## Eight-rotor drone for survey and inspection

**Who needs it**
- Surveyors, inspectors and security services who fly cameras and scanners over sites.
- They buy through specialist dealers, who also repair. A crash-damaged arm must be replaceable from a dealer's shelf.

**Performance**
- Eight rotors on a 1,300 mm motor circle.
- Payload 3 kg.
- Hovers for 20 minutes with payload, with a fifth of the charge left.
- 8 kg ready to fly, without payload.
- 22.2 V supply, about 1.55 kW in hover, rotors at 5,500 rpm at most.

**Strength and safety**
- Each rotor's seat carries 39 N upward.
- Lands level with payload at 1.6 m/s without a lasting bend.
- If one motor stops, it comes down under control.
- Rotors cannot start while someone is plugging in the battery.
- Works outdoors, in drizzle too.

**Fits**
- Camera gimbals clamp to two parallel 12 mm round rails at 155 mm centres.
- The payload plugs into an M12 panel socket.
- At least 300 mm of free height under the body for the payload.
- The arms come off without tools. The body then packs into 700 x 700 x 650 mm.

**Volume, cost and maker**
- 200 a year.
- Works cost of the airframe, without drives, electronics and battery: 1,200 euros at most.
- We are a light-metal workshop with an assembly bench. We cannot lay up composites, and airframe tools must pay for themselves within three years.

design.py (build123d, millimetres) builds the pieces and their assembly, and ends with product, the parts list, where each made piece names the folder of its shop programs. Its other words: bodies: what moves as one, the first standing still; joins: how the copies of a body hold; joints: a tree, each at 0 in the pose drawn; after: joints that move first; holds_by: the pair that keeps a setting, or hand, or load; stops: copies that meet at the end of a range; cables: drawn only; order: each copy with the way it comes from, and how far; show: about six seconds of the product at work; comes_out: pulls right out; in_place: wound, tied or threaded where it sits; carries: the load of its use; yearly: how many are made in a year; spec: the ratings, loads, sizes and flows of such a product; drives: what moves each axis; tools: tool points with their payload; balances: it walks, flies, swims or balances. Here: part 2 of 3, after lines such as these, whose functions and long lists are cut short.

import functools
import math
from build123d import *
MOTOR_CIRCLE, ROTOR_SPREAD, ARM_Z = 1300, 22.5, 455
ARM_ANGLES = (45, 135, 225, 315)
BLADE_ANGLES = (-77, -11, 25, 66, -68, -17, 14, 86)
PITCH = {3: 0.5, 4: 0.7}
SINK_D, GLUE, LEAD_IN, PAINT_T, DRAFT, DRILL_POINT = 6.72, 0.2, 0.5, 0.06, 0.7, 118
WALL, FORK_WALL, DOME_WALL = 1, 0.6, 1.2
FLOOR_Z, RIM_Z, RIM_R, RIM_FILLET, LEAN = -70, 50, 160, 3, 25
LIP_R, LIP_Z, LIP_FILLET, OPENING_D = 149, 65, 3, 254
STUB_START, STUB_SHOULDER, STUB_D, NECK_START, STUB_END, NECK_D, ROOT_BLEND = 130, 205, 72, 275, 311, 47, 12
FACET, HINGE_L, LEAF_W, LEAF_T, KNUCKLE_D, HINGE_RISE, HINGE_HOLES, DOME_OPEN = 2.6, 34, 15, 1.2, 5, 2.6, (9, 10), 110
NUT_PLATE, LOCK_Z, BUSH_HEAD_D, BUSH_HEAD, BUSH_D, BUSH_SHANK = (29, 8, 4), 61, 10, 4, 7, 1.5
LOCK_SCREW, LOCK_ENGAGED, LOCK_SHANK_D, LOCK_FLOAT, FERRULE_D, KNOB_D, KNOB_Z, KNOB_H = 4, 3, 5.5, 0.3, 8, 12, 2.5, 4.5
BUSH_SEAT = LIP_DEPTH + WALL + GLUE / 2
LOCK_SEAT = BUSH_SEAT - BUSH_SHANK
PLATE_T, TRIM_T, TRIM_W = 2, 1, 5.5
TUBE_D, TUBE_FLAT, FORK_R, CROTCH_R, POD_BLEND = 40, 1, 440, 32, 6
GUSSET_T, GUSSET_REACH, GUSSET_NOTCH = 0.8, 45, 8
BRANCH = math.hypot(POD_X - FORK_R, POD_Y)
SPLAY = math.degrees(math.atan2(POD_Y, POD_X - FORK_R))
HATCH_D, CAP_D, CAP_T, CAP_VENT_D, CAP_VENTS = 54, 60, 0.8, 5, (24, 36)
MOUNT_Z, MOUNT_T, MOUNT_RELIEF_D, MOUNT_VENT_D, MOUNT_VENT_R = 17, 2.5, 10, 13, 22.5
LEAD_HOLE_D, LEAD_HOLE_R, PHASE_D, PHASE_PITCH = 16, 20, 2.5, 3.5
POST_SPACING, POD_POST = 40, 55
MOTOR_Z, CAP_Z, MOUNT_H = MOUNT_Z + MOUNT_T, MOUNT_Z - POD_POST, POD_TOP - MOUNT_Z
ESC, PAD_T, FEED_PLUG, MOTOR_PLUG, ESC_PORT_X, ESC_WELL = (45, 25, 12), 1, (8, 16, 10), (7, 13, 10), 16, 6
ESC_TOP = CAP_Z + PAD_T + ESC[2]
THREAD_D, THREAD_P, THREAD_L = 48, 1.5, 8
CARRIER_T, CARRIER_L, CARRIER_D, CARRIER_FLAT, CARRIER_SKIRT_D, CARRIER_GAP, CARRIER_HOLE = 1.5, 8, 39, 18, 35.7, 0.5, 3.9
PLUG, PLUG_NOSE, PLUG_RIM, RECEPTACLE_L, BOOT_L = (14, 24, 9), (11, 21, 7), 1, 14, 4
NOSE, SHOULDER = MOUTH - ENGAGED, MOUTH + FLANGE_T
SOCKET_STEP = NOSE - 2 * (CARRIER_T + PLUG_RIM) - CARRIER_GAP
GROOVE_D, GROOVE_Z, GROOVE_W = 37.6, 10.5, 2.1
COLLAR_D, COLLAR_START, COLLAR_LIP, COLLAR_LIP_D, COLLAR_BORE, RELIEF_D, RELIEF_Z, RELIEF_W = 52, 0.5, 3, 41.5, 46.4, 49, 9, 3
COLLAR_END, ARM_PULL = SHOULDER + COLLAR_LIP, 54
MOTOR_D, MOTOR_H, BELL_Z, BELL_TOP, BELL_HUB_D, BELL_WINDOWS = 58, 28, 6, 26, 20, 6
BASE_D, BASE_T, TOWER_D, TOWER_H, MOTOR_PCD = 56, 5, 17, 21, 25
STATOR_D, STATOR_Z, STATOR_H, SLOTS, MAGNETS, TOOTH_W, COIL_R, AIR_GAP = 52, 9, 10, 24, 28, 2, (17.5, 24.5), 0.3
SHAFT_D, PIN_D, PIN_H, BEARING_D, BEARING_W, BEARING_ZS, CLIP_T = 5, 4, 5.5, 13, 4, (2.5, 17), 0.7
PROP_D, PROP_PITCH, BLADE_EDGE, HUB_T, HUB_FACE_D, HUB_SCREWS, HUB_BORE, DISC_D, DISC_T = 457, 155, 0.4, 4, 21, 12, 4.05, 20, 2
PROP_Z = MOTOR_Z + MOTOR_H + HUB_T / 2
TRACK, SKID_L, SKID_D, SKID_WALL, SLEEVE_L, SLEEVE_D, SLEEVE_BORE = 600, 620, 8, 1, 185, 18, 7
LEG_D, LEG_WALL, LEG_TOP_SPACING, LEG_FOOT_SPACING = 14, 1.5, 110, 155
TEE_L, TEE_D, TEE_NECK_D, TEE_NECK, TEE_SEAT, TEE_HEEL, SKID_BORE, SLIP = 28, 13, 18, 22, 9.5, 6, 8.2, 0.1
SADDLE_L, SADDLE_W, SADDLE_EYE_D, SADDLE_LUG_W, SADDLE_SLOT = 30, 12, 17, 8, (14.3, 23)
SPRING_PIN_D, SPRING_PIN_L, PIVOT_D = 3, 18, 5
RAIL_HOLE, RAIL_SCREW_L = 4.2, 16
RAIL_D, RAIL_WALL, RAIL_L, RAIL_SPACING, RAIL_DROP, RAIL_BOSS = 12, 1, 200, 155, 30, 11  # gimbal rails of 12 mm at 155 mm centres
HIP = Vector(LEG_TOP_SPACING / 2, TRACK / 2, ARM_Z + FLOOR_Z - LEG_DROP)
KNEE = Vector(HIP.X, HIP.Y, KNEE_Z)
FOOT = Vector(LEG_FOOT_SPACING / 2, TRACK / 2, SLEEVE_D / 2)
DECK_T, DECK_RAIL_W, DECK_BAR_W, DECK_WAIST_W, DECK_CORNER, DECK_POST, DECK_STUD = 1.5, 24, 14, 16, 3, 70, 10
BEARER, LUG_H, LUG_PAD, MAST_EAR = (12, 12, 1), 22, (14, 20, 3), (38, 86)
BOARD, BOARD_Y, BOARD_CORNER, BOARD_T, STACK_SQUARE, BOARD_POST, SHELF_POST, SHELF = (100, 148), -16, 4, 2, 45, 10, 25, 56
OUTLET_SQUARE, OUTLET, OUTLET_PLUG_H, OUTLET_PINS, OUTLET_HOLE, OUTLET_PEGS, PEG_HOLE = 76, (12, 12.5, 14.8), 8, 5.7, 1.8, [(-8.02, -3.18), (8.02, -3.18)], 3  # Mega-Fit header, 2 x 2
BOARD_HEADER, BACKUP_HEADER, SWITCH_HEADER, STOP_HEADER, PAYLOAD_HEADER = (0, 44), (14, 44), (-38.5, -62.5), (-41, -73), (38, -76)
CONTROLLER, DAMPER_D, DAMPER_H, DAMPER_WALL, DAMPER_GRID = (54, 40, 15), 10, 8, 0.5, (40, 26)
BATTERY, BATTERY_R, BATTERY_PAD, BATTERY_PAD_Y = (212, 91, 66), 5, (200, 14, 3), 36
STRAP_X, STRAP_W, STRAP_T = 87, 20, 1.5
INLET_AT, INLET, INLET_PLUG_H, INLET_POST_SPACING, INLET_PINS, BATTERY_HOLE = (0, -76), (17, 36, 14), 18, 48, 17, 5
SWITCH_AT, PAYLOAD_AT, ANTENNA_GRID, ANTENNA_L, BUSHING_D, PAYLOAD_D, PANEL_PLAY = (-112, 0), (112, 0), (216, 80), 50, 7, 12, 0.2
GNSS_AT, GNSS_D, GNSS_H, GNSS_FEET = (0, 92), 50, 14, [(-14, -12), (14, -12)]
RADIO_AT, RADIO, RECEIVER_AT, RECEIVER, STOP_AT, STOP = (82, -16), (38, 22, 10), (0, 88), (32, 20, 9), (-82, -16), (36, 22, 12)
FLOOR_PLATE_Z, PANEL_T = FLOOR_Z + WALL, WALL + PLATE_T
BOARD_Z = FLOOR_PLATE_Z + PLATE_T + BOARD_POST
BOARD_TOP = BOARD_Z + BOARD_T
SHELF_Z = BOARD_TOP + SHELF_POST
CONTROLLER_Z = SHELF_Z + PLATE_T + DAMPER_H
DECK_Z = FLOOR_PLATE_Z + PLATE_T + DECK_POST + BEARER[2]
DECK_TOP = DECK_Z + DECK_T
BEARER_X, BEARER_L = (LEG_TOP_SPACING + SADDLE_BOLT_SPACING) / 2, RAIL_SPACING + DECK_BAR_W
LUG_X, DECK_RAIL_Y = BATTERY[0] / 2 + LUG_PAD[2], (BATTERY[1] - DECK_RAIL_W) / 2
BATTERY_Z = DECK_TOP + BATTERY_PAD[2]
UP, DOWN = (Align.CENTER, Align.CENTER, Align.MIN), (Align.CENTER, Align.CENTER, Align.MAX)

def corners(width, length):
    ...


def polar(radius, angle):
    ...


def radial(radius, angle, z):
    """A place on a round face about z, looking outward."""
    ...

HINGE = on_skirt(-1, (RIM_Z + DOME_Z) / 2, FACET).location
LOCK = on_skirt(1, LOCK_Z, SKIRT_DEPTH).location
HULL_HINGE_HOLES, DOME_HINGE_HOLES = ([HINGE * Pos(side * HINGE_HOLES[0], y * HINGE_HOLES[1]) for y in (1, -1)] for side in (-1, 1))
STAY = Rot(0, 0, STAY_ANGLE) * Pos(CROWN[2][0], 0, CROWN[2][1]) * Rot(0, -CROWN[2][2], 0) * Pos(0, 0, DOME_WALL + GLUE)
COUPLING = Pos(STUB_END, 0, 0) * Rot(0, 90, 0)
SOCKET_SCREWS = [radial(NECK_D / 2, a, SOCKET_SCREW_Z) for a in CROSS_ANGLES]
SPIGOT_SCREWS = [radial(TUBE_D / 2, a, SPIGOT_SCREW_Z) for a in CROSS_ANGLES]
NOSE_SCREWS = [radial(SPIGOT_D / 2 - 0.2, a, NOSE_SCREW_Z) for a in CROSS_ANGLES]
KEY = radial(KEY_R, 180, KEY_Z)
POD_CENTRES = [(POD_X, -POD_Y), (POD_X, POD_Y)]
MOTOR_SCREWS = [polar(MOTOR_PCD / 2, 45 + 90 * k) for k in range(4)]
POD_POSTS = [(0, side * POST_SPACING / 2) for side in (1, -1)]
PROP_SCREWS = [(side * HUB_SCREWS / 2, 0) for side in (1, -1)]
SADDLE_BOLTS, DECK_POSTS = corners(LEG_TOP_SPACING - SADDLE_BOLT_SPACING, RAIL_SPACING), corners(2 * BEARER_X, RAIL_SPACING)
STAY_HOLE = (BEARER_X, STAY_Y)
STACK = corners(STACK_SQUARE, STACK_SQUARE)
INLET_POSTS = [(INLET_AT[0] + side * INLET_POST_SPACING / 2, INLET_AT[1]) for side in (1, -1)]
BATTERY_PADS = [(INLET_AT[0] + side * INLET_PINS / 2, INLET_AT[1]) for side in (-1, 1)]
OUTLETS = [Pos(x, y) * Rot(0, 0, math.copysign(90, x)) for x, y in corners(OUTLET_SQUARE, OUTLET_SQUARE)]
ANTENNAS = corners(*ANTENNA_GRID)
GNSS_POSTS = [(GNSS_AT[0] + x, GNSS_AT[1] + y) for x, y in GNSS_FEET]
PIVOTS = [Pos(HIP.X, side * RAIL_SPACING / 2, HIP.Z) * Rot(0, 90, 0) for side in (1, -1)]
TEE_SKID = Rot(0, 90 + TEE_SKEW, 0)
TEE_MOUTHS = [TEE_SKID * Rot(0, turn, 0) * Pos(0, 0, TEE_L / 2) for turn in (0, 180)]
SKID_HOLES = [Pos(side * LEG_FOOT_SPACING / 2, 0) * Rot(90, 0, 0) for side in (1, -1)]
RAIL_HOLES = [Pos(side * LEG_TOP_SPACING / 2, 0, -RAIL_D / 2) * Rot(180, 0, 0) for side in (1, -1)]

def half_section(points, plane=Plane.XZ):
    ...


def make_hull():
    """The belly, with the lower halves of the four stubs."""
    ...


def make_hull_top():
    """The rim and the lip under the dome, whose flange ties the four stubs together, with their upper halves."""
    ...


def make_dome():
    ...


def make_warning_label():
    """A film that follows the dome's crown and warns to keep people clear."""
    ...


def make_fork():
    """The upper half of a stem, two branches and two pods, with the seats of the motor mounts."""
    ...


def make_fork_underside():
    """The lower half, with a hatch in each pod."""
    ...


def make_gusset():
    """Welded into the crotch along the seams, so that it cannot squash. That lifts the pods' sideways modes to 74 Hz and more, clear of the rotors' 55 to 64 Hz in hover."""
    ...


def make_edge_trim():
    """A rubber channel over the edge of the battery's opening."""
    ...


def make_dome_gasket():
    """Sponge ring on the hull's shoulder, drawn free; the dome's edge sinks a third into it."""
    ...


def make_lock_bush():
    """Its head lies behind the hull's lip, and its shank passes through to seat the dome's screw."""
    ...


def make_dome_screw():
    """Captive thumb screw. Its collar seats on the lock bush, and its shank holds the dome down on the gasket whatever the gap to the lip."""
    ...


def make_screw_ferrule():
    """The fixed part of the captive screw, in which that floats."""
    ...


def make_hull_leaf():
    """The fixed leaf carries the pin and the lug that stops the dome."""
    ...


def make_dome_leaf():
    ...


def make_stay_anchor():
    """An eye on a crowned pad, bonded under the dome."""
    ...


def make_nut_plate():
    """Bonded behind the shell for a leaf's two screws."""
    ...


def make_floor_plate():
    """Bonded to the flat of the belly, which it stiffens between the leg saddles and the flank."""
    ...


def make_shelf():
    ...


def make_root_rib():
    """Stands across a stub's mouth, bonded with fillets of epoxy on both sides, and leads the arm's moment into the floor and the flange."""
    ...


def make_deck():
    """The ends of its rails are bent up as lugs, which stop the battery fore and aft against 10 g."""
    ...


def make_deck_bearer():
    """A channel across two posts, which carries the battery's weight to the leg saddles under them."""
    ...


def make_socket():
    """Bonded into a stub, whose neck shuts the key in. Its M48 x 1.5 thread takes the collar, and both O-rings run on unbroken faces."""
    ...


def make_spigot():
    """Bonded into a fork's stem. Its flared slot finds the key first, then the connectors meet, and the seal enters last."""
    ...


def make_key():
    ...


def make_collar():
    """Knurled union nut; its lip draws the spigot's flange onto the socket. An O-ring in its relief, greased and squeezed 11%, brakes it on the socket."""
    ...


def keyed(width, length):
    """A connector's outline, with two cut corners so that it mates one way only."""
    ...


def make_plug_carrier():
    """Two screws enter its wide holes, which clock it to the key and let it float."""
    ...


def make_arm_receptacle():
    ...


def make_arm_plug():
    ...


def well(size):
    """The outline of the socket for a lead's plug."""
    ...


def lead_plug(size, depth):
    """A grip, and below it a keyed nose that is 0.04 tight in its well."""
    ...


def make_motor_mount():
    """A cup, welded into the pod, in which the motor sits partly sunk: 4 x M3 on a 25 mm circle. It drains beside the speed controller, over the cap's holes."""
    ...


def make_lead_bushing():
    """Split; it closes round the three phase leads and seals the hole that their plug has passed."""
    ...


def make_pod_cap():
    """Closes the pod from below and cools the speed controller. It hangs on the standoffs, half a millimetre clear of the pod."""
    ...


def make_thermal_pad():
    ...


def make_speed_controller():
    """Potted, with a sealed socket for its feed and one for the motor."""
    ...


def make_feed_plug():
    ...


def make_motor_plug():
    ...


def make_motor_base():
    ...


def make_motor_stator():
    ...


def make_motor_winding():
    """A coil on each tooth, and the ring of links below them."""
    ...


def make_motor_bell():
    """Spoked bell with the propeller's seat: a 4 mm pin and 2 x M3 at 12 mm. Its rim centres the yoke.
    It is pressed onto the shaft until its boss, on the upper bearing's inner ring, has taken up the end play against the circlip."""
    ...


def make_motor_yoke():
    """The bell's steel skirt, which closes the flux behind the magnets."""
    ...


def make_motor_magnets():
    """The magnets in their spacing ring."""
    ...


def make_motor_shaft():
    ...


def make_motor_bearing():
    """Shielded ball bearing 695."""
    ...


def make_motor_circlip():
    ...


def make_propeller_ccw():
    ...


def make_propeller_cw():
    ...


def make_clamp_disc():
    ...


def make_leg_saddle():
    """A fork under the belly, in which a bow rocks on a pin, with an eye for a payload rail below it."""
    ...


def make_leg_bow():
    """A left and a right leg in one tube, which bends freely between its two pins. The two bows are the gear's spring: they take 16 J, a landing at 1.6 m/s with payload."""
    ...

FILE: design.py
@functools.cache
def tee_form():
    """Its heel stays within the barrel's depth, so that the foam sleeves take the ground first."""
    with BuildPart() as tee:
        with BuildSketch(Plane.XZ):
            Ellipse(TEE_NECK_D / 2, TEE_HEEL)
            Rectangle(TEE_NECK_D, TEE_NECK, align=(Align.CENTER, Align.MIN))
            split(bisect_by=Plane.YZ)
        revolve(axis=Axis.Z)
        with Locations(TEE_SKID):
            Cylinder(TEE_D / 2, TEE_L)
    return tee.part


def make_tee():
    """Bonded onto a bow's foot and clocked by the skid, which goes in before the epoxy sets and is pinned."""
    r = (LEG_D + SLIP) / 2
    with BuildPart() as tee:
        add(tee_form())
        with Locations((0, 0, TEE_NECK)):
            CounterSinkHole(r, r + LEAD_IN, TEE_NECK - TEE_SEAT, 90)
        with Locations((0, 0, TEE_SEAT)):
            Cone(0, r, r / math.tan(math.radians(DRILL_POINT / 2)), align=DOWN, mode=Mode.SUBTRACT)
        with Locations(TEE_MOUTHS):
            CounterSinkHole(SKID_BORE / 2, SKID_BORE / 2 + LEAD_IN, TEE_L, 90)
        Cylinder(SPRING_PIN_D / 2, 2 * TEE_NECK_D, rotation=(90, 0, 0), mode=Mode.SUBTRACT)
    return tee.part


def tube(d, bore, length):
    with BuildPart() as piece:
        with BuildSketch(Plane.YZ):
            Circle(d / 2)
            Circle(bore / 2, mode=Mode.SUBTRACT)
        extrude(amount=length / 2, both=True)
    return piece.part


def make_skid():
    with BuildPart() as skid:
        add(tube(SKID_D, SKID_D - 2 * SKID_WALL, SKID_L))
        with Locations(SKID_HOLES):
            Hole(SPRING_PIN_D / 2)
    return skid.part


def make_skid_sleeve():
    return tube(SLEEVE_D, SLEEVE_BORE, SLEEVE_L)


def make_payload_rail():
    """Two set screws pass its lower wall, which locates it, and press on the upper one."""
    with BuildPart() as rail:
        add(tube(RAIL_D, RAIL_D - 2 * RAIL_WALL, RAIL_L))
        with Locations(RAIL_HOLES):
            Hole(RAIL_HOLE / 2, RAIL_D / 2)
    return rail.part


# ---- Power and avionics
def make_power_board():
    """Measures the battery's current, switches it to eight fused drives and the payload, and makes 5 V twice over."""
    with BuildPart() as board:
        with BuildSketch() as outline:
            with Locations((0, BOARD_Y)):
                Rectangle(*BOARD)
            chamfer(outline.vertices(), BOARD_CORNER)
            for d, places in ((3.2, STACK + INLET_POSTS), (BATTERY_HOLE, BATTERY_PADS)):
                with Locations(places):
                    Circle(d / 2, mode=Mode.SUBTRACT)
            for d, places in ((OUTLET_HOLE, corners(OUTLET_PINS, OUTLET_PINS)), (PEG_HOLE, OUTLET_PEGS)):
                with Locations(OUTLETS), Locations(places):
                    Circle(d / 2, mode=Mode.SUBTRACT)
        extrude(amount=BOARD_T)
    return board.part


def case(size, edge):
    with BuildPart() as box:
        Box(*size, align=UP)
        fillet(box.edges().filter_by(Axis.Z), edge)
        chamfer(box.edges().group_by(Axis.Z)[-1], edge / 3)
    return box.part


def make_flight_controller():
    with BuildPart() as controller:
        add(case(CONTROLLER, 3))
        with Locations((0, 0, CONTROLLER[2] / 2)):
            with GridLocations(12, CONTROLLER[1], 4, 2):
                Box(9, 2, 4, mode=Mode.SUBTRACT)
            with GridLocations(CONTROLLER[0], 20, 2, 2):
                Box(2, 9, 4, mode=Mode.SUBTRACT)
    return controller.part


def make_damper():
    """A hollow silicone ball between two adhesive feet. Four carry the flight controller at 35 Hz, well under the rotors' 64 Hz in hover."""
    with BuildPart() as damper:
        with Locations((0, 0, DAMPER_H / 2)):
            Sphere(DAMPER_D / 2)
            Sphere(DAMPER_D / 2 - DAMPER_WALL, mode=Mode.SUBTRACT)
        Cylinder(DAMPER_D, DAMPER_H, align=UP, mode=Mode.INTERSECT)
        with Locations((0, 0, 0), (0, 0, DAMPER_H - DAMPER_WALL)):
            Cylinder(DAMPER_D / 2, DAMPER_WALL, align=UP)
        Hole(DAMPER_D / 5)
    return damper.part


def make_gnss_receiver():
    """Two posts off its centre set the compass's heading."""
    with BuildPart() as puck:
        Cylinder(GNSS_D / 2, GNSS_H, align=UP)
        fillet(puck.edges().sort_by(Axis.Z)[-1], 6)
        with Locations(GNSS_FEET):
            Cylinder(3 / 2, GNSS_H / 2, align=UP, mode=Mode.SUBTRACT)
    return puck.part


def make_telemetry_radio():
    return case(RADIO, 2)


def make_radio_receiver():
    return case(RECEIVER, 2)


def make_stop_receiver():
    return case(STOP, 2)


def make_battery():
    with BuildPart() as battery:
        Box(*BATTERY, align=UP)
        fillet(battery.edges(), BATTERY_R)
    return battery.part


def foam_pad(size):
    with BuildPart() as pad:
        with BuildSketch():
            RectangleRounded(*size[:2], 3)
        extrude(amount=size[2])
    return pad.part


def make_battery_pad():
    return foam_pad(BATTERY_PAD)


def make_lug_pad():
    return foam_pad(LUG_PAD)


def make_battery_strap():
    """A loop round the battery and the deck's rails."""
    with BuildPart() as strap:
        with BuildSketch(Plane.YZ) as loop:
            Rectangle(BATTERY[1], BATTERY_Z + BATTERY[2] - DECK_Z, align=(Align.CENTER, Align.MIN))
            fillet(loop.vertices().group_by(Axis.Y)[-1], BATTERY_R)
            inside = loop.sketch_local
            offset(amount=STRAP_T)
            add(inside, mode=Mode.SUBTRACT)
        extrude(amount=STRAP_W / 2, both=True)
    return strap.part


def make_battery_socket():
    with BuildPart() as socket:
        Box(*INLET, align=UP)
        extrude(Pos(0, 0, INLET[2]) * well(INLET), amount=2 - INLET[2], mode=Mode.SUBTRACT)
        with GridLocations(0, INLET_PINS, 1, 2):
            Cylinder((BATTERY_HOLE - 0.2) / 2, 2 * BOARD_T, align=DOWN)
    return socket.part


def make_battery_plug():
    return lead_plug((*INLET[:2], INLET_PLUG_H), INLET[2] - 2)


def make_arm_outlet():
    with BuildPart() as outlet:
        Box(*OUTLET, align=UP)
        extrude(Pos(0, 0, OUTLET[2]) * well(OUTLET), amount=2 - OUTLET[2], mode=Mode.SUBTRACT)
        with Locations(OUTLET_PEGS):
            Box(4.2, PEG_HOLE, PEG_HOLE, align=UP)
        for d, places in ((OUTLET_HOLE, corners(OUTLET_PINS, OUTLET_PINS)), (PEG_HOLE, OUTLET_PEGS)):
            with Locations(places):
                Cylinder((d - 0.2) / 2, BOARD_T + 1.5, align=DOWN)
    return outlet.part


def make_outlet_plug():
    return lead_plug((*OUTLET[:2], OUTLET_PLUG_H), OUTLET[2] - 2)


# ---- Standard parts
def screw(head, d, length, key, depth):
    """head: its outline from the shank outward and up to the top face."""
    top = head[-1][1]
    with BuildPart() as part:
        revolve(half_section([(0, -length), (0.38 * d, -length), (d / 2, 0.12 * d - length), *head, (0, top)]), axis=Axis.Z)
        with BuildSketch(Plane.XY.offset(top)):
            RegularPolygon(key / 2, 6, major_radius=False)
        extrude(amount=-depth, mode=Mode.SUBTRACT)
    return part.part


def make_button_screw(d, length):
    """ISO 7380"""
    r, k = 0.95 * d, 0.55 * d
    return screw([(d / 2, 0), (r, 0), (r, 0.15 * k), (0.78 * r, 0.65 * k), (0.45 * r, k)], d, length, {3: 2, 4: 2.5}[d], 0.6 * k)


def make_cap_screw(length):
    """ISO 4762, M3"""
    return screw([(1.5, 0), (2.75, 0), (2.75, 2.7), (2.5, 3)], 3, length, 2.5, 1.6)


def make_countersunk_screw(length):
    """ISO 10642, M3"""
    return screw([(1.5, -1.86), (3.36, 0)], 3, length, 2, 1.2)


def make_set_screw(d, length):
    """ISO 4026"""
    return screw([(d / 2, 0)], d, length, d / 2, 1.5)


def make_standoff(d, length, stud=0):
    with BuildPart() as post:
        with BuildSketch():
            RegularPolygon({3: 5.5, 4: 7}[d] / 2, 6, major_radius=False)
        extrude(amount=length)
        with Locations((0, 0, length)):
            Cylinder(d / 2, min(3 * d, length), align=DOWN, mode=Mode.SUBTRACT)
        if stud:
            Cylinder(d / 2, stud, align=DOWN)
        else:
            Cylinder(d / 2, 3 * d, align=UP, mode=Mode.SUBTRACT)
    return post.part


def make_spring_pin(d, length):
    """ISO 8750, drawn 0.08 over its hole."""
    with BuildPart() as pin:
        Cylinder((d + 0.08) / 2, length)
        chamfer(pin.edges().filter_by(GeomType.CIRCLE), 0.2)
        Hole(d / 4)
    return pin.part


def make_o_ring(bore, cord):
    with BuildPart() as ring:
        Torus((bore + cord) / 2, cord / 2)
    return ring.part


def panel_part(*steps):
    """Round steps (diameter, from, to) of a part in the belly, whose outer face is z = 0."""
    with BuildPart() as part:
        for d, low, high in steps:
            with Locations((0, 0, low)):
                Cylinder(d / 2, high - low, align=UP)
    return part.part


def make_arming_switch():
    with BuildPart() as switch:
        add(panel_part((9.5, -14, -PANEL_T), (BUSHING_D, -PANEL_T, 4), (4, 4, 8)))
        with Locations((0, 0, -14)), GridLocations(4, 0, 2, 1):
            Box(2, 0.6, 5.1, align=DOWN)
    return switch.part


def make_antenna():
    with BuildPart() as antenna:
        add(panel_part((BUSHING_D, -PANEL_T - 4, 0), (11, 0, 6), (8, 6, ANTENNA_L)))
        fillet(antenna.edges().sort_by(Axis.Z)[-1], 3)
    return antenna.part


def make_payload_socket():
    """M12 circular connector, IEC 61076-2."""
    with BuildPart() as socket:
        add(panel_part((PAYLOAD_D, -PANEL_T - 7, 0), (17, 0, 3), (15, 3, 11)))
        extrude(Pos(0, 0, 11) * keyed(8, 8), amount=-8, mode=Mode.SUBTRACT)
    return socket.part


def make_panel_nut(d):
    with BuildPart() as nut:
        with BuildSketch():
            RegularPolygon(d / 2 + 1.5, 6, major_radius=False)
            Circle(d / 2, mode=Mode.SUBTRACT)
        extrude(amount=2)
    return nut.part


# ---- Where the copies stand
CRAFT, FLIP = Pos(0, 0, ARM_Z), Rot(0, 180, 0)
ARMS = [CRAFT * Rot(0, 0, a) for a in ARM_ANGLES]
COUPLINGS = [arm * COUPLING for arm in ARMS]
HULL_CARRIERS = [c * Pos(0, 0, SOCKET_STEP) for c in COUPLINGS]
ARM_CARRIERS = [c * Pos(0, 0, NOSE) * Rot(180, 0, 0) for c in COUPLINGS]
PODS = [arm * Pos(x, y) * Rot(0, 0, math.copysign(SPLAY, y)) for arm in ARMS for x, y in POD_CENTRES]
STATORS = [pod * Pos(0, 0, MOTOR_Z) for pod in PODS]
ROTORS = [Pos(stator.position) * Rot(0, 0, a) for stator, a in zip(STATORS, BLADE_ANGLES)]
PROPS = [rotor * Pos(0, 0, PROP_Z - MOTOR_Z) for rotor in ROTORS]
BOWS = [Rot(0, 0, a) for a in (0, 180)]
LEG_LINES = [[Vector(sx * p.X, sy * p.Y, p.Z) for p in (KNEE, FOOT)] for sy in (1, -1) for sx in (1, -1)]
TEES = [Plane(foot, z_dir=knee - foot, x_dir=(knee - foot).cross(Vector(foot.X, 0, 0).cross(knee - foot))).location for knee, foot in LEG_LINES]
SKIDS = [Pos(0, side * FOOT.Y, FOOT.Z) for side in (1, -1)]
LUG_PADS = [CRAFT * Pos(0, y) * radial(LUG_X - LUG_PAD[2], a, DECK_TOP + LUG_H - 1 - LUG_PAD[0] / 2) for a in (0, 180) for y in (DECK_RAIL_Y, -DECK_RAIL_Y)]
SLEEVE_X = (LEG_FOOT_SPACING + TEE_L + SLEEVE_L) / 2 + 0.5
RAIL_SCREW_Z = FLOOR_Z - RAIL_DROP + math.sqrt((RAIL_D / 2 - RAIL_WALL) ** 2 - 1.55 ** 2) - RAIL_SCREW_L
INLET_PLACE = CRAFT * Pos(*INLET_AT, BOARD_TOP) * Rot(0, 0, 90)


def at(places, z):
    return [CRAFT * Pos(x, y, z) for x, y in places]


if __name__ == "__main__":
    m3x6, m3x8, m4x10 = make_button_screw(3, 6), make_button_screw(3, 8), make_button_screw(4, 10)
    spring_pin, pivot_pin = make_spring_pin(SPRING_PIN_D, SPRING_PIN_L), make_spring_pin(PIVOT_D, SADDLE_L)
    fork, underside, socket, spigot, collar, key = make_fork(), make_fork_underside(), make_socket(), make_spigot(), make_collar(), make_key()
    o_ring, collar_ring = make_o_ring(37.5, 1.5), make_o_ring(45, 1.8)
    carrier, receptacle, plug, rib, gusset = make_plug_carrier(), make_arm_receptacle(), make_arm_plug(), make_root_rib(), make_gusset()
    mount, cap, pad, esc, pod_post, sunk = make_motor_mount(), make_pod_cap(), make_thermal_pad(), make_speed_controller(), make_standoff(3, POD_POST), make_countersunk_screw(8)
    feed_plug, motor_plug, outlet, outlet_plug = make_feed_plug(), make_motor_plug(), make_arm_outlet(), make_outlet_plug()
    base, stator, winding, bearing = make_motor_base(), make_motor_stator(), make_motor_winding(), make_motor_bearing()
    bell, yoke, magnets, shaft, circlip = make_motor_bell(), make_motor_yoke(), make_motor_magnets(), make_motor_shaft(), make_motor_circlip()
    ccw, cw, disc, prop_screw = make_propeller_ccw(), make_propeller_cw(), make_clamp_disc(), make_cap_screw(12)
    saddle, bow, tee, skid, sleeve, rail = make_leg_saddle(), make_leg_bow(), make_tee(), make_skid(), make_skid_sleeve(), make_payload_rail()
    rail_screw, carrier_screw, stem_screw = make_set_screw(4, RAIL_SCREW_L), make_set_screw(3, 4), make_set_screw(3, 5)
    deck_post, gnss_post, board_post, shelf_post = make_standoff(4, DECK_POST, DECK_STUD), make_standoff(3, DECK_POST, 6), make_standoff(3, BOARD_POST), make_standoff(3, SHELF_POST, 6)
    damper, battery_pad, strap, nut_plate, bushing = make_damper(), make_battery_pad(), make_battery_strap(), make_nut_plate(), make_lead_bushing()
    antenna, panel_nut, bearer, lug_pad = make_antenna(), make_panel_nut(BUSHING_D), make_deck_bearer(), make_lug_pad()
    assembly = Compound(children=[
        CRAFT * make_hull(),  # Hull-1
        CRAFT * make_hull_top(),  # Hull top-1
        CRAFT * make_dome(),  # Dome-1
        CRAFT * make_warning_label(),  # Warning label-1
        CRAFT * Pos(0, 0, RIM_Z) * make_dome_gasket(),  # Dome gasket-1
        CRAFT * HINGE * Pos(0, 0, PAINT_T) * make_hull_leaf(),  # Hull leaf-1
        CRAFT * HINGE * Pos(0, 0, PAINT_T) * make_dome_leaf(),  # Dome leaf-1
        *[CRAFT * p * Pos(0, 0, PAINT_T + LEAF_T) * m3x6 for p in HULL_HINGE_HOLES],  # Hinge screw
        *[CRAFT * p * Pos(0, 0, PAINT_T + LEAF_T) * m3x6 for p in DOME_HINGE_HOLES],  # Dome leaf screw
        *[CRAFT * HINGE * Pos(side * HINGE_HOLES[0], 0, -wall) * nut_plate for side, wall in ((-1, WALL), (1, DOME_WALL))],  # Nut plate
        CRAFT * LOCK * Pos(0, 0, -BUSH_SEAT) * make_lock_bush(),  # Lock bush-1
        CRAFT * LOCK * make_screw_ferrule(),  # Screw ferrule-1
        CRAFT * LOCK * make_dome_screw(),  # Dome screw-1
        CRAFT * STAY * make_stay_anchor(),  # Stay anchor-1
        CRAFT * Pos(0, 0, LIP_Z) * make_edge_trim(),  # Edge trim-1
        *[p * Pos(0, PLATE_T / 2) * Rot(90, 0, 0) * rib for p in ARMS],  # Root rib
        *[p * socket for p in COUPLINGS],  # Socket
        *[p * q * m3x8 for p in COUPLINGS for q in SOCKET_SCREWS],  # Stub screw
        *[p * q * stem_screw for p in COUPLINGS for q in SPIGOT_SCREWS],  # Stem screw
        *[p * q * carrier_screw for p in COUPLINGS for q in NOSE_SCREWS],  # Carrier screw
        *[p * carrier for p in HULL_CARRIERS + ARM_CARRIERS],  # Plug carrier
        *[p * Pos(0, 0, CARRIER_T) * receptacle for p in HULL_CARRIERS],  # Arm receptacle
        *[p * Pos(0, 0, CARRIER_T) * plug for p in ARM_CARRIERS],  # Arm plug
        *[p * spigot for p in COUPLINGS],  # Spigot
        *[p * KEY * key for p in COUPLINGS],  # Key
        *[p * Pos(0, 0, GROOVE_Z + GROOVE_W / 2) * o_ring for p in COUPLINGS],  # O-ring
        *[p * collar for p in COUPLINGS],  # Collar
        *[p * Pos(0, 0, RELIEF_Z + RELIEF_W / 2) * collar_ring for p in COUPLINGS],  # Collar O-ring
        *[p * fork for p in ARMS],  # Fork
        *[p * underside for p in ARMS],  # Fork underside
        *[p * Pos(FORK_R, 0) * gusset for p in ARMS],  # Gusset
        *[p * Pos(0, 0, MOUNT_Z) * mount for p in PODS],  # Motor mount
        *[p * Pos(LEAD_HOLE_R, 0, MOUNT_Z) * bushing for p in PODS],  # Lead bushing
        *[p * Pos(x, y, CAP_Z) * pod_post for p in PODS for x, y in POD_POSTS],  # Pod standoff
        *[p * Pos(x, y, MOTOR_Z) * sunk for p in PODS for x, y in POD_POSTS],  # Standoff screw with thread lock
        *[p * Pos(0, 0, CAP_Z) * cap for p in PODS],  # Pod cap
        *[p * Pos(x, y, CAP_Z - CAP_T) * FLIP * m3x8 for p in PODS for x, y in POD_POSTS],  # Cap screw with thread lock
        *[p * Pos(0, 0, CAP_Z) * pad for p in PODS],  # Thermal pad
        *[p * Pos(0, 0, CAP_Z + PAD_T) * esc for p in PODS],  # Speed controller
        *[p * Pos(-ESC_PORT_X, 0, ESC_TOP) * feed_plug for p in PODS],  # Feed plug
        *[p * Pos(ESC_PORT_X, 0, ESC_TOP) * motor_plug for p in PODS],  # Motor plug
        *[p * Pos(x, y, MOUNT_Z) * FLIP * m3x8 for p in PODS for x, y in MOTOR_SCREWS],  # Motor screw with thread lock
        *[p * base for p in STATORS],  # Motor base
        *[p * stator for p in STATORS],  # Motor stator
        *[p * winding for p in STATORS],  # Motor winding
        *[p * Pos(0, 0, z) * bearing for p in STATORS for z in BEARING_ZS],  # Motor bearing
        *[p * bell for p in ROTORS],  # Motor bell
        *[p * yoke for p in ROTORS],  # Motor yoke
        *[p * magnets for p in ROTORS],  # Motor magnets
        *[p * shaft for p in ROTORS],  # Motor shaft
        *[p * Pos(0, 0, BEARING_ZS[0] - CLIP_T) * circlip for p in ROTORS],  # Motor circlip
        *[p * ccw for p in PROPS[0::2]],  # Propeller CCW
        *[p * cw for p in PROPS[1::2]],  # Propeller CW
        *[p * Pos(0, 0, HUB_T / 2) * disc for p in PROPS],  # Clamp disc
        *[p * Pos(x, y, HUB_T / 2 + DISC_T) * prop_screw for p in PROPS for x, y in PROP_SCREWS],  # Hub screw with thread lock
        *[p * Pos(HIP.X, side * RAIL_SPACING / 2, ARM_Z + FLOOR_Z) * saddle for p in BOWS for side in (1, -1)],  # Leg saddle
        *[p * m4x10 for p in at(SADDLE_BOLTS, FLOOR_Z + PANEL_T)],  # Saddle bolt
        *[p * bow for p in BOWS],  # Leg bow
        *[p * q * pivot_pin for p in BOWS for q in PIVOTS],  # Leg pin
        *[p * tee for p in TEES],  # Tee
        *[p * skid for p in SKIDS],  # Skid
        *[p * q * spring_pin for p in SKIDS for q in SKID_HOLES],  # Skid pin
        *[Pos(SLEEVE_X, side * FOOT.Y, FOOT.Z) * sleeve for side in (1, -1)],  # Front sleeve
        *[Pos(-SLEEVE_X, side * FOOT.Y, FOOT.Z) * sleeve for side in (1, -1)],  # Rear sleeve
        *[CRAFT * Pos(0, side * RAIL_SPACING / 2, FLOOR_Z - RAIL_DROP) * rail for side in (1, -1)],  # Payload rail
        *[p * FLIP * rail_screw for p in at(corners(LEG_TOP_SPACING, RAIL_SPACING), RAIL_SCREW_Z)],  # Rail set screw
        CRAFT * Pos(0, 0, FLOOR_PLATE_Z) * make_floor_plate(),  # Floor plate-1
        *[p * board_post for p in at(STACK + INLET_POSTS, FLOOR_Z + PANEL_T)],  # Board standoff
        CRAFT * Pos(0, 0, BOARD_Z) * make_power_board(),  # Power board-1
        *[p * m3x6 for p in at(INLET_POSTS, BOARD_TOP)],  # Board screw
        *[CRAFT * p * Pos(0, 0, BOARD_TOP) * outlet for p in OUTLETS],  # Arm outlet
        *[CRAFT * p * Pos(0, 0, BOARD_TOP + OUTLET[2]) * outlet_plug for p in OUTLETS],  # Outlet plug
        *[p * shelf_post for p in at(STACK, BOARD_TOP)],  # Shelf standoff
        CRAFT * Pos(0, 0, SHELF_Z) * make_shelf(),  # Shelf-1
        *[p * m3x8 for p in [q * FLIP for q in at(STACK + INLET_POSTS, FLOOR_Z)] + at(STACK, SHELF_Z + PLATE_T)],  # Stack screw
        *[p * damper for p in at(corners(*DAMPER_GRID), SHELF_Z + PLATE_T)],  # Damper
        CRAFT * Pos(0, 0, CONTROLLER_Z) * make_flight_controller(),  # Flight controller-1
        *[p * deck_post for p in at(DECK_POSTS, FLOOR_Z + PANEL_T)],  # Deck standoff

        *[p * Rot(0, 0, 90) * FLIP * bearer for p in at([(BEARER_X, 0), (-BEARER_X, 0)], DECK_Z)],  # Deck bearer
        CRAFT * Pos(0, 0, DECK_Z) * make_deck(),  # Deck-1
        *[p * m4x10 for p in at(DECK_POSTS, DECK_TOP)],  # Deck screw
        CRAFT * Pos(*GNSS_AT, DECK_TOP + DECK_POST) * make_gnss_receiver(),  # GNSS receiver-1
        *[p * FLIP * gnss_post for p in at(GNSS_POSTS, DECK_TOP + DECK_POST)],  # GNSS standoff
        *[p * FLIP * m3x8 for p in at(GNSS_POSTS, DECK_Z)],  # GNSS screw
        CRAFT * Pos(*RADIO_AT, FLOOR_PLATE_Z) * make_telemetry_radio(),  # Telemetry radio-1
        CRAFT * Pos(*RECEIVER_AT, FLOOR_PLATE_Z) * make_radio_receiver(),  # Radio receiver-1
        CRAFT * Pos(*STOP_AT, FLOOR_PLATE_Z) * make_stop_receiver(),  # Stop receiver-1
        *[p * FLIP * antenna for p in at(ANTENNAS[:2], FLOOR_Z)],  # Control antenna
        CRAFT * Pos(*ANTENNAS[2], FLOOR_Z) * FLIP * antenna,  # Stop antenna-1
        CRAFT * Pos(*ANTENNAS[3], FLOOR_Z) * FLIP * antenna,  # Telemetry antenna-1
        *[p * panel_nut for p in at(ANTENNAS, FLOOR_Z + PANEL_T)],  # Antenna nut
        CRAFT * Pos(*SWITCH_AT, FLOOR_Z) * FLIP * make_arming_switch(),  # Arming switch-1
        CRAFT * Pos(*SWITCH_AT, FLOOR_Z) * FLIP * panel_nut,  # Switch nut-1
        CRAFT * Pos(*PAYLOAD_AT, FLOOR_Z) * FLIP * make_payload_socket(),  # Payload socket-1
        CRAFT * Pos(*PAYLOAD_AT, FLOOR_Z + PANEL_T) * make_panel_nut(PAYLOAD_D),  # Payload nut-1
        INLET_PLACE * make_battery_socket(),  # Battery socket-1
        INLET_PLACE * Pos(0, 0, INLET[2]) * make_battery_plug(),  # Battery plug-1
        *[p * battery_pad for p in at([(0, BATTERY_PAD_Y), (0, -BATTERY_PAD_Y)], DECK_TOP)],  # Battery pad
        *[p * lug_pad for p in LUG_PADS],  # Lug pad
        CRAFT * Pos(0, 0, BATTERY_Z) * make_battery(),  # Battery-1
        *[p * strap for p in at([(STRAP_X, 0), (-STRAP_X, 0)], DECK_Z)],  # Battery strap
    ])


# ---- The product
def xyz(place, *point):
    return [round(v, 3) for v in (place * Pos(*point)).position]


def way(place, *direction):
    return [round(v, 5) for v in (place * Pos(Vector(*direction).normalized())).position - place.position]


def names(piece, first, last=None):
    return [f"{piece}-{n}" for n in range(first, (last or first) + 1)]


def group_of(piece, size, k):
    """The copies of a piece that belong to the k-th group, counted from 0."""
    return names(piece, size * k + 1, size * k + size)


def put(copies, direction, travel):
    return {"put": [copies] if isinstance(copies, str) else copies, "from": list(direction), "travel": travel}


def made(folder, material, finish, **more):
    return {"folder": folder, "material": material, "finish": finish, **more}


def bought(name, finish, grams, material="PA6", **more):
    return {"bought": name, "finish": finish, "grams": grams, "material": material, **more}


def thread(male, d, start, end, pitch=None):
    return {"male": male, "d": d, "pitch": pitch or PITCH[d], "from": list(start), "to": list(end)}


def standoff(d, length, grams, stud=0):
    foot = thread(True, d, (0, 0, 0), (0, 0, -stud)) if stud else thread(False, d, (0, 0, 0), (0, 0, min(3 * d, length / 2)))
    top = thread(False, d, (0, 0, length), (0, 0, length - min(3 * d, length / 2)))
    return bought(f"hexagon standoff M{d}x{length}, {'male-female' if stud else 'female-female'}", BLACK, grams, ALU, threads=[foot, top])


def bushing_thread(male, d, pitch, start, end):
    return [thread(male, d, (0, 0, start), (0, 0, end), pitch)]


def stub_antenna(band):
    return bought(f"panel-mount stub antenna {band} with plugged coaxial lead, M7 bushing", "black rubber", 7, "TPE", threads=bushing_thread(True, BUSHING_D, 0.75, 0, -PANEL_T - 4))


def motor_part(finish, grams, material, **more):
    return bought("brushless outrunner motor 5210, 300 KV, 22.2 V 20 A, sensorless, magnets N42SH", finish, grams, material, **more)


def propeller_copy(k):
    return f"Propeller {'CW' if k % 2 else 'CCW'}-{k // 2 + 1}"


def stator_copies(k):
    return [f"Motor {part}-{k + 1}" for part in ("base", "stator", "winding")] + group_of("Motor bearing", 2, k)


def rotor_copies(k):
    return [f"Motor {part}-{k + 1}" for part in ("bell", "yoke", "magnets", "shaft", "circlip")]


def pod_steps(k):
    n = k + 1
    cap = [{"put": [f"Pod cap-{n}"]}, put(f"Thermal pad-{n}", ABOVE, 10), put(f"Speed controller-{n}", ABOVE, 10), put([f"Feed plug-{n}", f"Motor plug-{n}"], ABOVE, 10)]
    return [put(group_of("Pod standoff", 2, k), BELOW, 65), put(group_of("Standoff screw with thread lock", 2, k), ABOVE, 25),
            put(stator_copies(k) + rotor_copies(k), ABOVE, 20), put(group_of("Motor screw with thread lock", 4, k), BELOW, 70),
            {"put": [f"Lead bushing-{n}"], "path": [[0, 0, -10], [10 * v for v in way(PODS[k], -1, 0, 0)], [0, 0, -55]]},
            {"group": f"cap {n}", "steps": cap}, put(f"@cap {n}", BELOW, 30), put(group_of("Cap screw with thread lock", 2, k), BELOW, 15)]


def pod_copies(k):
    return [f"Motor mount-{k + 1}", *[c for step in pod_steps(k) for s in step.get("steps", [step]) for c in s["put"] if c[0] != "@"]]


def cross_screw_steps(k, screws, piece):
    return [put(f"{piece}-{2 * k + j + 1}", way(COUPLINGS[k] * place, 0, 0, 1), 12) for j, place in enumerate(screws)]


def stub_steps(k):
    n, out = k + 1, way(ARMS[k], 1, 0, 0)
    return [{"group": f"socket {n}", "steps": [{"put": [f"Socket-{n}"]}, put(f"Key-{n}", ABOVE, 12)]}, put(f"@socket {n}", out, 55),
            {"group": f"receptacle {n}", "steps": [{"put": [f"Plug carrier-{n}"]}, put(f"Arm receptacle-{n}", out, 25)]}, put(f"@receptacle {n}", out, 70),
            *cross_screw_steps(k, SOCKET_SCREWS, "Stub screw")]


def arm_steps(k):
    n, inward = k + 1, way(ARMS[k], -1, 0, 0)
    weld_steps = [{"put": [f"Fork-{n}"]}, put(f"Gusset-{n}", BELOW, 20), put(f"Fork underside-{n}", BELOW, 20), put(group_of("Motor mount", 2, k), ABOVE, 20)]
    collar_steps = [{"put": [f"Collar-{n}"]}, put(f"Collar O-ring-{n}", inward, 15)]
    return [{"group": f"arm {n}", "steps": [*weld_steps, {"group": f"collar {n}", "steps": collar_steps}, put(f"@collar {n}", inward, 15),
                                            put(f"Spigot-{n}", inward, 60), put(f"O-ring-{n}", inward, 40), *cross_screw_steps(k, SPIGOT_SCREWS, "Stem screw"),
                                            {"group": f"plug {n}", "steps": [{"put": [f"Plug carrier-{n + 4}"]}, put(f"Arm plug-{n}", inward, 20)]}, put(f"@plug {n}", inward, 20),
                                            *cross_screw_steps(k, NOSE_SCREWS, "Carrier screw"), *pod_steps(2 * k), *pod_steps(2 * k + 1)]},
            put(f"@arm {n}", way(ARMS[k], 1, 0, 0), ARM_PULL)]


def bow_steps(k):
    """The saddles are pinned to their bow on the bench."""
    steps = [{"put": [f"Leg bow-{k + 1}"]}, put(group_of("Leg saddle", 2, k), BELOW, 30), put(group_of("Leg pin", 2, k), way(BOWS[k], 1, 0, 0), 35)]
    return [{"group": f"bow {k + 1}", "steps": steps}, put(f"@bow {k + 1}", BELOW, 20)]


def skid_steps(k):
    """The skid lines its two tees up."""
    return [*[put(f"Tee-{j + 1}", way(TEES[j], 0, 0, -1), 25) for j in (2 * k, 2 * k + 1)],
            put(f"Skid-{k + 1}", FORE, 420), put(group_of("Skid pin", 2, k), (0, 1 - 2 * k, 0), 25),
            put(f"Front sleeve-{k + 1}", FORE, 225), put(f"Rear sleeve-{k + 1}", AFT, 225)]


def cable(d, colour, body, place, *rows):
    """Rows are points (x, y, z) of a place, with the cable's direction behind them."""
    return {"d": d, "finish": f"{colour} rubber", "through": [[body, xyz(place, *row[:3]), way(place, *row[3:])] for row in rows]}


def stub_cables(k):
    """Two twisted 14 AWG pairs in one sleeve from an outlet's plug, and a signal lead from the flight controller, under a bearer and past a rib to an arm's receptacle."""
    end, port = STUB_END + SOCKET_STEP + CARRIER_T - RECEPTACLE_L - BOOT_L, CONTROLLER_Z + CONTROLLER[2] / 2
    x, y = corners(OUTLET_SQUARE, OUTLET_SQUARE)[k]
    sx, sy = math.copysign(1, x), math.copysign(1, y)
    stub = [[(*polar(r, ARM_ANGLES[k]), z, sx, sy, 0) for r in (STUB_SHOULDER + 20, end)] for z in (2, -4.5)]
    beside_rib = [[(sx * (r + off), sy * (r - off), z + rise, sx, sy, 0.1) for r, rise in ((90, -12), (122, -2))] for off, z in ((5, 2), (3.5, -6))]
    return [cable(8, "black", "frame", CRAFT, (x, y, BOARD_TOP + OUTLET[2] + OUTLET_PLUG_H, 0, 0, 1), (sx * 60, sy * 50, -18, sx * 1.2, sy, 0), *beside_rib[0], *stub[0]),
            cable(3, "white", "frame", CRAFT, (sx * (CONTROLLER[0] / 2 - 1), sy * 10, port, sx, 0, 0), (sx * 62, sy * 32, port - 6, sx, sy, -0.2), *beside_rib[1], *stub[1])]


def drive_cables(k):
    """A 16 AWG pair and a signal lead from the arm's plug under the gusset to a feed plug, and three phases from the motor to its plug. All have 35 mm of slack to lower the cap."""
    body, side, top = f"arm {k // 2 + 1}", 2 * (k % 2) - 1, ESC_TOP + FEED_PLUG[2]
    start, feeds = STUB_END + NOSE - CARRIER_T + PLUG[2] + BOOT_L, []
    for d, colour, s in ((3, "red", 1), (2, "white", 0), (3, "black", -1)):
        stem = cable(d, colour, body, ARMS[k // 2], *[(x, 6 * side + 2.6 * s, z, 1, 0, 0) for x, z in ((start, 0), (FORK_R - GUSSET_REACH, -9))])
        slack = [(x, 2.6 * s, z, 1, 0, 0) for x, z in ((GUSSET_REACH - BRANCH, -12), (-205, 13), (-160, -13), (-115, 13), (-65, -12), (-ESC_PORT_X - 12, 5))]
        feeds.append({**stem, "through": stem["through"] + cable(d, colour, body, PODS[k], *slack, (-ESC_PORT_X, 2.6 * s, top, 0, 0, -1))["through"]})
    loop = [(ESC_PORT_X, top, 0, 1), (ESC_PORT_X - 8, top + 7.5, -1, 0), (-8, top + 15, 0, 1), (LEAD_HOLE_R - 8, top + 23, 1, 0), (LEAD_HOLE_R, MOUNT_Z - 1, 0, 1), (LEAD_HOLE_R, MOTOR_Z + STATOR_Z - 3.3, 0, 1)]
    return feeds + [cable(PHASE_D, "black", body, PODS[k], *[(x, s * PHASE_PITCH, z, dx, 0, dz) for x, z, dx, dz in loop]) for s in (-1, 0, 1)]


def dome_stay():
    """A cord of 400 mm, knotted under the deck. It lies slack round the battery, and draws taut just before the hinge's stop."""
    top = BATTERY_Z + BATTERY[2] + 4
    slack = cable(1.5, "black", "frame", CRAFT, (*STAY_HOLE, DECK_Z, 0, 0, 1), (108, -70, 36, 1, 0.5, 0.3), (130, 0, 38, 0, 1, 0), (102, 64, top - 20, -1, 0.3, 1), (52, 44, top, -1, -1, 0), (30, -25, top, 0, -1, 0))
    return {**slack, "finish": "black fabric", "through": slack["through"] + cable(1.5, "black", "dome", CRAFT * STAY, (0, 0, 6.8, 0, 0, -1))["through"]}


def battery_leads():
    """The 8 AWG pair is twisted and sleeved, and lies on the side away from the compass."""
    x, y, z = -BATTERY[0] / 2, INLET_AT[1], BOARD_TOP + INLET[2] + INLET_PLUG_H
    low = BATTERY_Z + 32
    return [cable(6.5, colour, "frame", CRAFT, (x, -28, low + s * 3.3, -1, 0, 0), (x - 26 + s * 3.3, -54, low, 0, -1, 0), (x, -80, low - s * 3.3, 1, 0, 0),
                  (-66, -80 - s * 3.3, low, 1, 0, 0), (-30, y - 2, low + s * 3.3, 1, 0.1, 0), (s * 3.3, y, z + 22, 0, 0, -1), (s * 3.3, y, z, 0, 0, -1))
            for colour, s in (("red", -1), ("black", 1))]


def avionics_leads():
    """Each lead but the antennas' ends in a keyed plug, at a port of the flight controller or a header of the board."""
    port, side, head, shelf = CONTROLLER_Z + CONTROLLER[2] / 2, CONTROLLER[1] / 2 - 1, BOARD_TOP + 4, SHELF_Z - 4
    (switch_x, _), (payload_x, _), payload_z = SWITCH_AT, PAYLOAD_AT, FLOOR_Z + PANEL_T + 7
    leads = [(3, "white", (*BOARD_HEADER, head, 0, 0, 1), (*BOARD_HEADER, port - 16, 0, 0, 1), (-6, side, port, 0, -1, 0)),
             (2.5, "white", (*BACKUP_HEADER, head, 0, 0, 1), (*BACKUP_HEADER, port - 16, 0, 0, 1), (18, side, port, 0, -1, 0)),
             (3, "black", (*GNSS_AT, DECK_TOP + DECK_POST, 0, 0, -1), (*GNSS_AT, DECK_TOP, 0, 0, -1), (6, 60, port, 0, -1, 0), (6, side, port, 0, -1, 0)),
             (2, "white", (RADIO_AT[0] - 12, RADIO_AT[1], FLOOR_PLATE_Z + RADIO[2], 0, 0, 1), (48, -22, port - 12, -1, -0.2, 0.2), (25, -33, port, -1, 0, 0), (18, -side, port, 0, 1, 0)),
             (2, "white", (payload_x + 3, 0, payload_z, 0, 0, 1), (90, -22, shelf, -1, -0.6, 0), (50, -53, shelf + 6, -1, 0, 0), (20, -50, port - 4, -1, 0.4, 0.4), (6, -side, port, 0, 1, 0))]
    for colour, s in (("red", -1.2), ("black", 0), ("white", 1.2)):
        leads += [(1.2, colour, (s - 6, RECEIVER_AT[1], FLOOR_PLATE_Z + RECEIVER[2], 0, 0, 1), (s - 18, 52, port, 0, -1, 0), (s - 18, side, port, 0, -1, 0))]
    for k, colour in enumerate(("white", "black", "white", "white", "white", "red")):
        s = 1.25 * (k - 2.5)
        leads += [(1, colour, (STOP_AT[0] + s, STOP_AT[1], FLOOR_PLATE_Z + STOP[2], 0, 0, 1), (s - 74, -48, shelf - 6, 0.5, -1, 0), (s - 52, s - 66, shelf - 4, 1, -0.8, 0),
                   (STOP_HEADER[0] + s, STOP_HEADER[1], head, 0, 0, -1))]
    for colour, s in (("red", -1), ("black", 1)):
        leads += [(1.2, colour, (switch_x + 2 * s, 0, FLOOR_Z + 19, 0, 0, 1), (-84 + s, -26, shelf, 1, -1, 0), (-50, -55 + s, shelf + 2, 1, -0.8, 0), (SWITCH_HEADER[0] + 0.6 * s, SWITCH_HEADER[1], head, 0, 0, -1)),
                  (2.2, colour, (PAYLOAD_HEADER[0] + 2.5 * s, PAYLOAD_HEADER[1], head + 6, 0, 0, 1), (54, -70, shelf + 2 - 1.2 * s, 1, 0.6, 0), (102, -30, shelf - 2 - 1.2 * s, 0.4, 1, 0),
                   (payload_x - 2 + 1.2 * s, -1, payload_z, 0, 0, -1))]
    radios = [(side * RECEIVER[0] / 3, RECEIVER_AT[1], RECEIVER[2]) for side in (1, -1)] + [(STOP_AT[0] - 10, STOP_AT[1], STOP[2]), (RADIO_AT[0] + 10, RADIO_AT[1], RADIO[2])]
    leads += [(1.4, "grey", (x, y, FLOOR_Z + PANEL_T + 4, 0, 0, 1), ((x + to_x) / 2, (y + to_y) / 2 - 12 * (y > 0), FLOOR_Z + 23, to_x - x, to_y - y, 0), (to_x, to_y, FLOOR_PLATE_Z + high, 0, 0, -1))
              for (x, y), (to_x, to_y, high) in zip(ANTENNAS, radios)]
    return [cable(d, colour, "frame", CRAFT, *rows) for d, colour, *rows in leads]


ABOVE, BELOW, FORE, AFT = (0, 0, 1), (0, 0, -1), (1, 0, 0), (-1, 0, 0)
ALU, SHEET, BLUE, BLACK = "aluminium 6061-T6", "aluminium 5052-H32", "#0f2384 paint", "black anodised"
THUMB_SCREW = f"floating captive thumb screw M{LOCK_SCREW}x{LOCK_ENGAGED} with nylon patch"
COLLAR_TURNS, LOCK_TURNS, PEAK_RPM = ARM_PULL / THREAD_P, 5, 5500
OUT_OF_HINGE, INTO_HINGE = way(HINGE, 0, 0, 1), way(HINGE, 0, 0, -1)
ROTOR_JOINTS = [f"rotor {k + 1}" for k in range(8)]


def spin(ccw_turns, cw_turns):
    return {joint: 360 * (-cw_turns if k % 2 else ccw_turns) for k, joint in enumerate(ROTOR_JOINTS)}


product = {
    "name": "Eight-rotor UAV (octocopter drone), 1300 mm",
    "yearly": 200,
    # Every screw in metal gets medium thread lock; those at the dome have a nylon patch instead, as thread lock cracks ASA.
    # The O-rings and the collars' threads get silicone grease.
    "pieces": {
        "Hull": made("hull", SHEET, BLUE),
        "Hull top": made("hull_top", SHEET, BLUE),
        "Dome": made("dome", "ASA", BLUE),
        "Warning label": bought("self-adhesive vinyl label 80 x 40, printed 'May fall: fly only over ground kept clear of people'", "yellow plastic", 1, "PVC"),
        "Fork": made("fork", SHEET, BLUE),
        "Fork underside": made("fork_underside", SHEET, BLUE),
        "Gusset": made("gusset", SHEET, "aluminium"),
        "Dome gasket": made("dome_gasket", "foam", "#0f2384 foam"),
        "Lock bush": made("lock_bush", "brass C360", "brass", threads=[thread(False, LOCK_SCREW, (0, 0, BUSH_SHANK), (0, 0, -BUSH_HEAD))]),
        "Hull leaf": bought("butt hinge 34 x 30 with 110 degree stop", "stainless steel", 7, "stainless steel 304"),
        "Dome leaf": bought("butt hinge 34 x 30 with 110 degree stop", "stainless steel", 6, "stainless steel 304"),
        "Hinge screw": {"bought": "ISO7380 M3x6", "finish": "blackened steel"},
        "Dome leaf screw": {"bought": "ISO7380 M3x6", "finish": "blackened steel"},
        "Nut plate": made("nut_plate", SHEET, "aluminium", threads=[thread(False, 3, (0, y, 0), (0, y, -NUT_PLATE[2])) for y in (HINGE_HOLES[1], -HINGE_HOLES[1])]),
        "Screw ferrule": bought(THUMB_SCREW, "blackened steel", 1, "stainless steel 303"),
        "Dome screw": bought(THUMB_SCREW, "blackened steel", 6, "stainless steel 303", threads=[thread(True, LOCK_SCREW, (0, 0, -LOCK_SEAT), (0, 0, -LOCK_SEAT - LOCK_ENGAGED))]),
        "Stay anchor": bought("bond-on eye pad 30", "black plastic", 1.4),
        "Edge trim": bought("self-adhesive edge trim, U-profile 5.5 x 3 for 1 mm sheet, 800 long", "black rubber", 11, "rubber EPDM"),
        "Root rib": made("root_rib", "phenolic laminate", "black plastic"),
        "Socket": made("socket", ALU, BLACK, threads=[thread(True, THREAD_D, (0, 0, THREAD_L), (0, 0, 0), THREAD_P)]),
        "Spigot": made("spigot", ALU, BLACK),
        "Collar": made("collar", ALU, BLACK, threads=[thread(False, THREAD_D, (0, 0, COLLAR_START), (0, 0, RELIEF_Z), THREAD_P)]),
        "Key": bought("parallel key DIN 6885-3 A 6 x 4 x 16", "stainless steel", 2.8, "stainless steel 316"),
        "O-ring": {"bought": "ORING 37.5x1.5", "material": "rubber NBR"},
        "Collar O-ring": {"bought": "ORING 45x1.8", "material": "rubber EPDM"},
        "Stub screw": {"bought": "ISO7380 M3x8"},
        "Stem screw": {"bought": "ISO4026 M3x5"},
        "Carrier screw": {"bought": "ISO4026 M3x4"},
        "Plug carrier": made("plug_carrier", "PA6-GF30", "black plastic"),
        "Arm receptacle": bought("drawer receptacle with four power contacts of 30 A and four signal contacts", "yellow plastic", 7),
        "Arm plug": bought("drawer plug with four power contacts of 30 A and four signal contacts", "yellow plastic", 7),
        "Motor mount": made("motor_mount", ALU, "black paint"),
        "Lead bushing": bought("split sealing grommet for three 2.5 leads, 16 hole", "black rubber", 1, "rubber EPDM"),
        "Pod cap": made("pod_cap", SHEET, BLACK),
        "Pod standoff": standoff(3, POD_POST, 3.4),
        "Standoff screw with thread lock": {"bought": "ISO10642 M3x8"},
        "Cap screw with thread lock": {"bought": "ISO7380 M3x8"},
        "Motor screw with thread lock": {"bought": "ISO7380 M3x8"},
        "Thermal pad": bought("self-adhesive thermal pad 43 x 23 x 1, 3 W/mK", "grey rubber", 2, "silicone"),
        "Speed controller": bought("brushless speed controller (ESC) 6S 25.2 V 40 A, sensorless, potted to IP67", "dark grey plastic", 30),
        "Feed plug": bought("sealed plug with two power contacts of 30 A and two signal contacts", "yellow plastic", 2),
        "Motor plug": bought("sealed plug with three power contacts of 30 A", "yellow plastic", 2),
        "Motor base": motor_part(BLACK, 22, ALU, threads=[thread(False, 3, (x, y, 0), (x, y, BASE_T)) for x, y in MOTOR_SCREWS]),
        "Motor stator": motor_part("steel", 74, "electrical steel M270-35A"),
        "Motor winding": motor_part("copper", 48, "copper"),
        "Motor bearing": motor_part("steel", 2.4, "bearing steel 100Cr6"),
        "Motor bell": motor_part(BLACK, 13, ALU, threads=[thread(False, 3, (x, y, MOTOR_H), (x, y, TOWER_H + 0.5)) for x, y in PROP_SCREWS]),
        "Motor yoke": motor_part("black paint", 27, "mild steel S235"),
        "Motor magnets": motor_part("nickel", 14, "sintered steel"),
        "Motor shaft": motor_part("steel", 5, "stainless steel 420"),
        "Motor circlip": motor_part("blackened steel", 0.2, "spring steel"),
        "Propeller CCW": bought("carbon propeller 18 x 6.1 in, anticlockwise, balanced", "#4a4c4c plastic", 31.5, "carbon-epoxy"),
        "Propeller CW": bought("carbon propeller 18 x 6.1 in, clockwise, balanced", "#4a4c4c plastic", 31.5, "carbon-epoxy"),
        "Clamp disc": made("clamp_disc", SHEET, BLACK),
        "Hub screw with thread lock": {"bought": "ISO4762 M3x12", "finish": "blackened steel"},
        "Leg saddle": made("leg_saddle", ALU, BLACK),
        "Saddle bolt": {"bought": "ISO7380 M4x10"},
        "Leg bow": made("leg_bow", "aluminium 7075-T6", BLACK),
        "Leg pin": bought("coiled spring pin ISO 8750 5 x 30", "stainless steel", 3.2, "stainless spring steel 301"),
        "Tee": made("tee", "aluminium A356", "aluminium"),
        "Skid": made("skid", "aluminium 7075-T6", BLACK),
        "Skid pin": bought("coiled spring pin ISO 8750 3 x 18", "stainless steel", 0.7, "stainless spring steel 301"),
        "Front sleeve": made("skid_sleeve", "foam", "#a51e32 foam"),
        "Rear sleeve": made("skid_sleeve", "foam", "#23292a foam"),
        "Payload rail": made("payload_rail", ALU, BLACK),
        "Rail set screw": {"bought": "ISO4026 M4x16"},
        "Floor plate": made("floor_plate", "phenolic laminate", "black plastic"),
        "Shelf": made("shelf", "phenolic laminate", "black plastic"),
        "Deck": made("deck", SHEET, BLACK),
        "Deck bearer": made("deck_bearer", "aluminium 6063-T6", BLACK),
        "Power board": made("power_board", "FR4", "black"),
        "Board standoff": standoff(3, BOARD_POST, 0.5),
        "Board screw": {"bought": "ISO7380 M3x6"},
        "Arm outlet": bought("Mega-Fit board header, four contacts of 26 A", "black plastic", 3),
        "Outlet plug": bought("Mega-Fit latching plug, four contacts of 26 A", "black plastic", 3),
        "Shelf standoff": standoff(3, SHELF_POST, 1.7, 6),
        "Deck standoff": standoff(4, DECK_POST, 7.5, DECK_STUD),
        "GNSS standoff": standoff(3, DECK_POST, 4.7, 6),
        "Stack screw": {"bought": "ISO7380 M3x8"},
        "Deck screw": {"bought": "ISO7380 M4x10"},
        "GNSS screw": {"bought": "ISO7380 M3x8"},
        "Damper": bought("self-adhesive hollow vibration damper 10 x 8, 0.45 N/mm", "blue rubber", 0.2, "silicone"),
        "Flight controller": bought("flight controller 5 V 2.5 W with gyroscopes, accelerometers, barometer, two power inputs, current-limited ports and eight motor outputs", "orange plastic", 36, "ABS"),
        "GNSS receiver": bought("GNSS receiver with compass, 5 V 0.5 W", "white plastic", 30, "ABS", threads=[thread(False, 3, (x, y, 0), (x, y, GNSS_H / 2)) for x, y in GNSS_FEET]),
        "Telemetry radio": bought("telemetry radio 915 MHz, 5 V 0.5 W, with antenna socket", "dark grey plastic", 12, "ABS"),
        "Radio receiver": bought("control receiver 2.4 GHz, 5 V 0.3 W, with two antenna sockets", "dark grey plastic", 7, "ABS"),
        "Stop receiver": bought("remote stop receiver 433 MHz, 5 V 0.3 W, with one start relay, two stop relays and antenna socket", "dark grey plastic", 14, "ABS"),
        "Control antenna": stub_antenna("2.4 GHz"),
        "Stop antenna": stub_antenna("433 MHz"),
        "Telemetry antenna": stub_antenna("915 MHz"),
        "Antenna nut": bought("panel nut M7x0.75", "nickel", 0.8, "brass C360", threads=bushing_thread(False, BUSHING_D, 0.75, 0, 2)),
        "Arming switch": bought("latching push button switch 24 V 1 A, M7 bushing", "red plastic", 4, threads=bushing_thread(True, BUSHING_D, 0.75, -PANEL_T, 4)),
        "Switch nut": bought("panel nut M7x0.75", "nickel", 0.8, "brass C360", threads=bushing_thread(False, BUSHING_D, 0.75, 0, 2)),
        "Payload socket": bought("sealed M12 panel socket with two power contacts of 12 A and six signal contacts", "black plastic", 6, threads=bushing_thread(True, PAYLOAD_D, 1, 0, -PANEL_T - 7)),
        "Payload nut": bought("panel nut M12x1", "nickel", 1.4, "brass C360", threads=bushing_thread(False, PAYLOAD_D, 1, 0, 2)),
        "Battery socket": bought("board socket for 8 mm bullet contacts, 110 A, 300 A peak", "dark grey plastic", 18),
        "Battery plug": bought("anti-spark plug with 8 mm bullet contacts, 110 A, 300 A peak", "dark grey plastic", 22),
        "Battery": bought("semi-solid lithium battery 6S 22.2 V 30 Ah 10C with 200 A fuse, protection and thermistor", "grey plastic", 2650, "PVC"),
        "Battery pad": made("battery_pad", "foam", "black foam"),
        "Lug pad": made("lug_pad", "foam", "black foam"),
        "Battery strap": bought("hook-and-loop battery strap 20 x 400", "black fabric", 8, "fabric", flexible=True),
    },
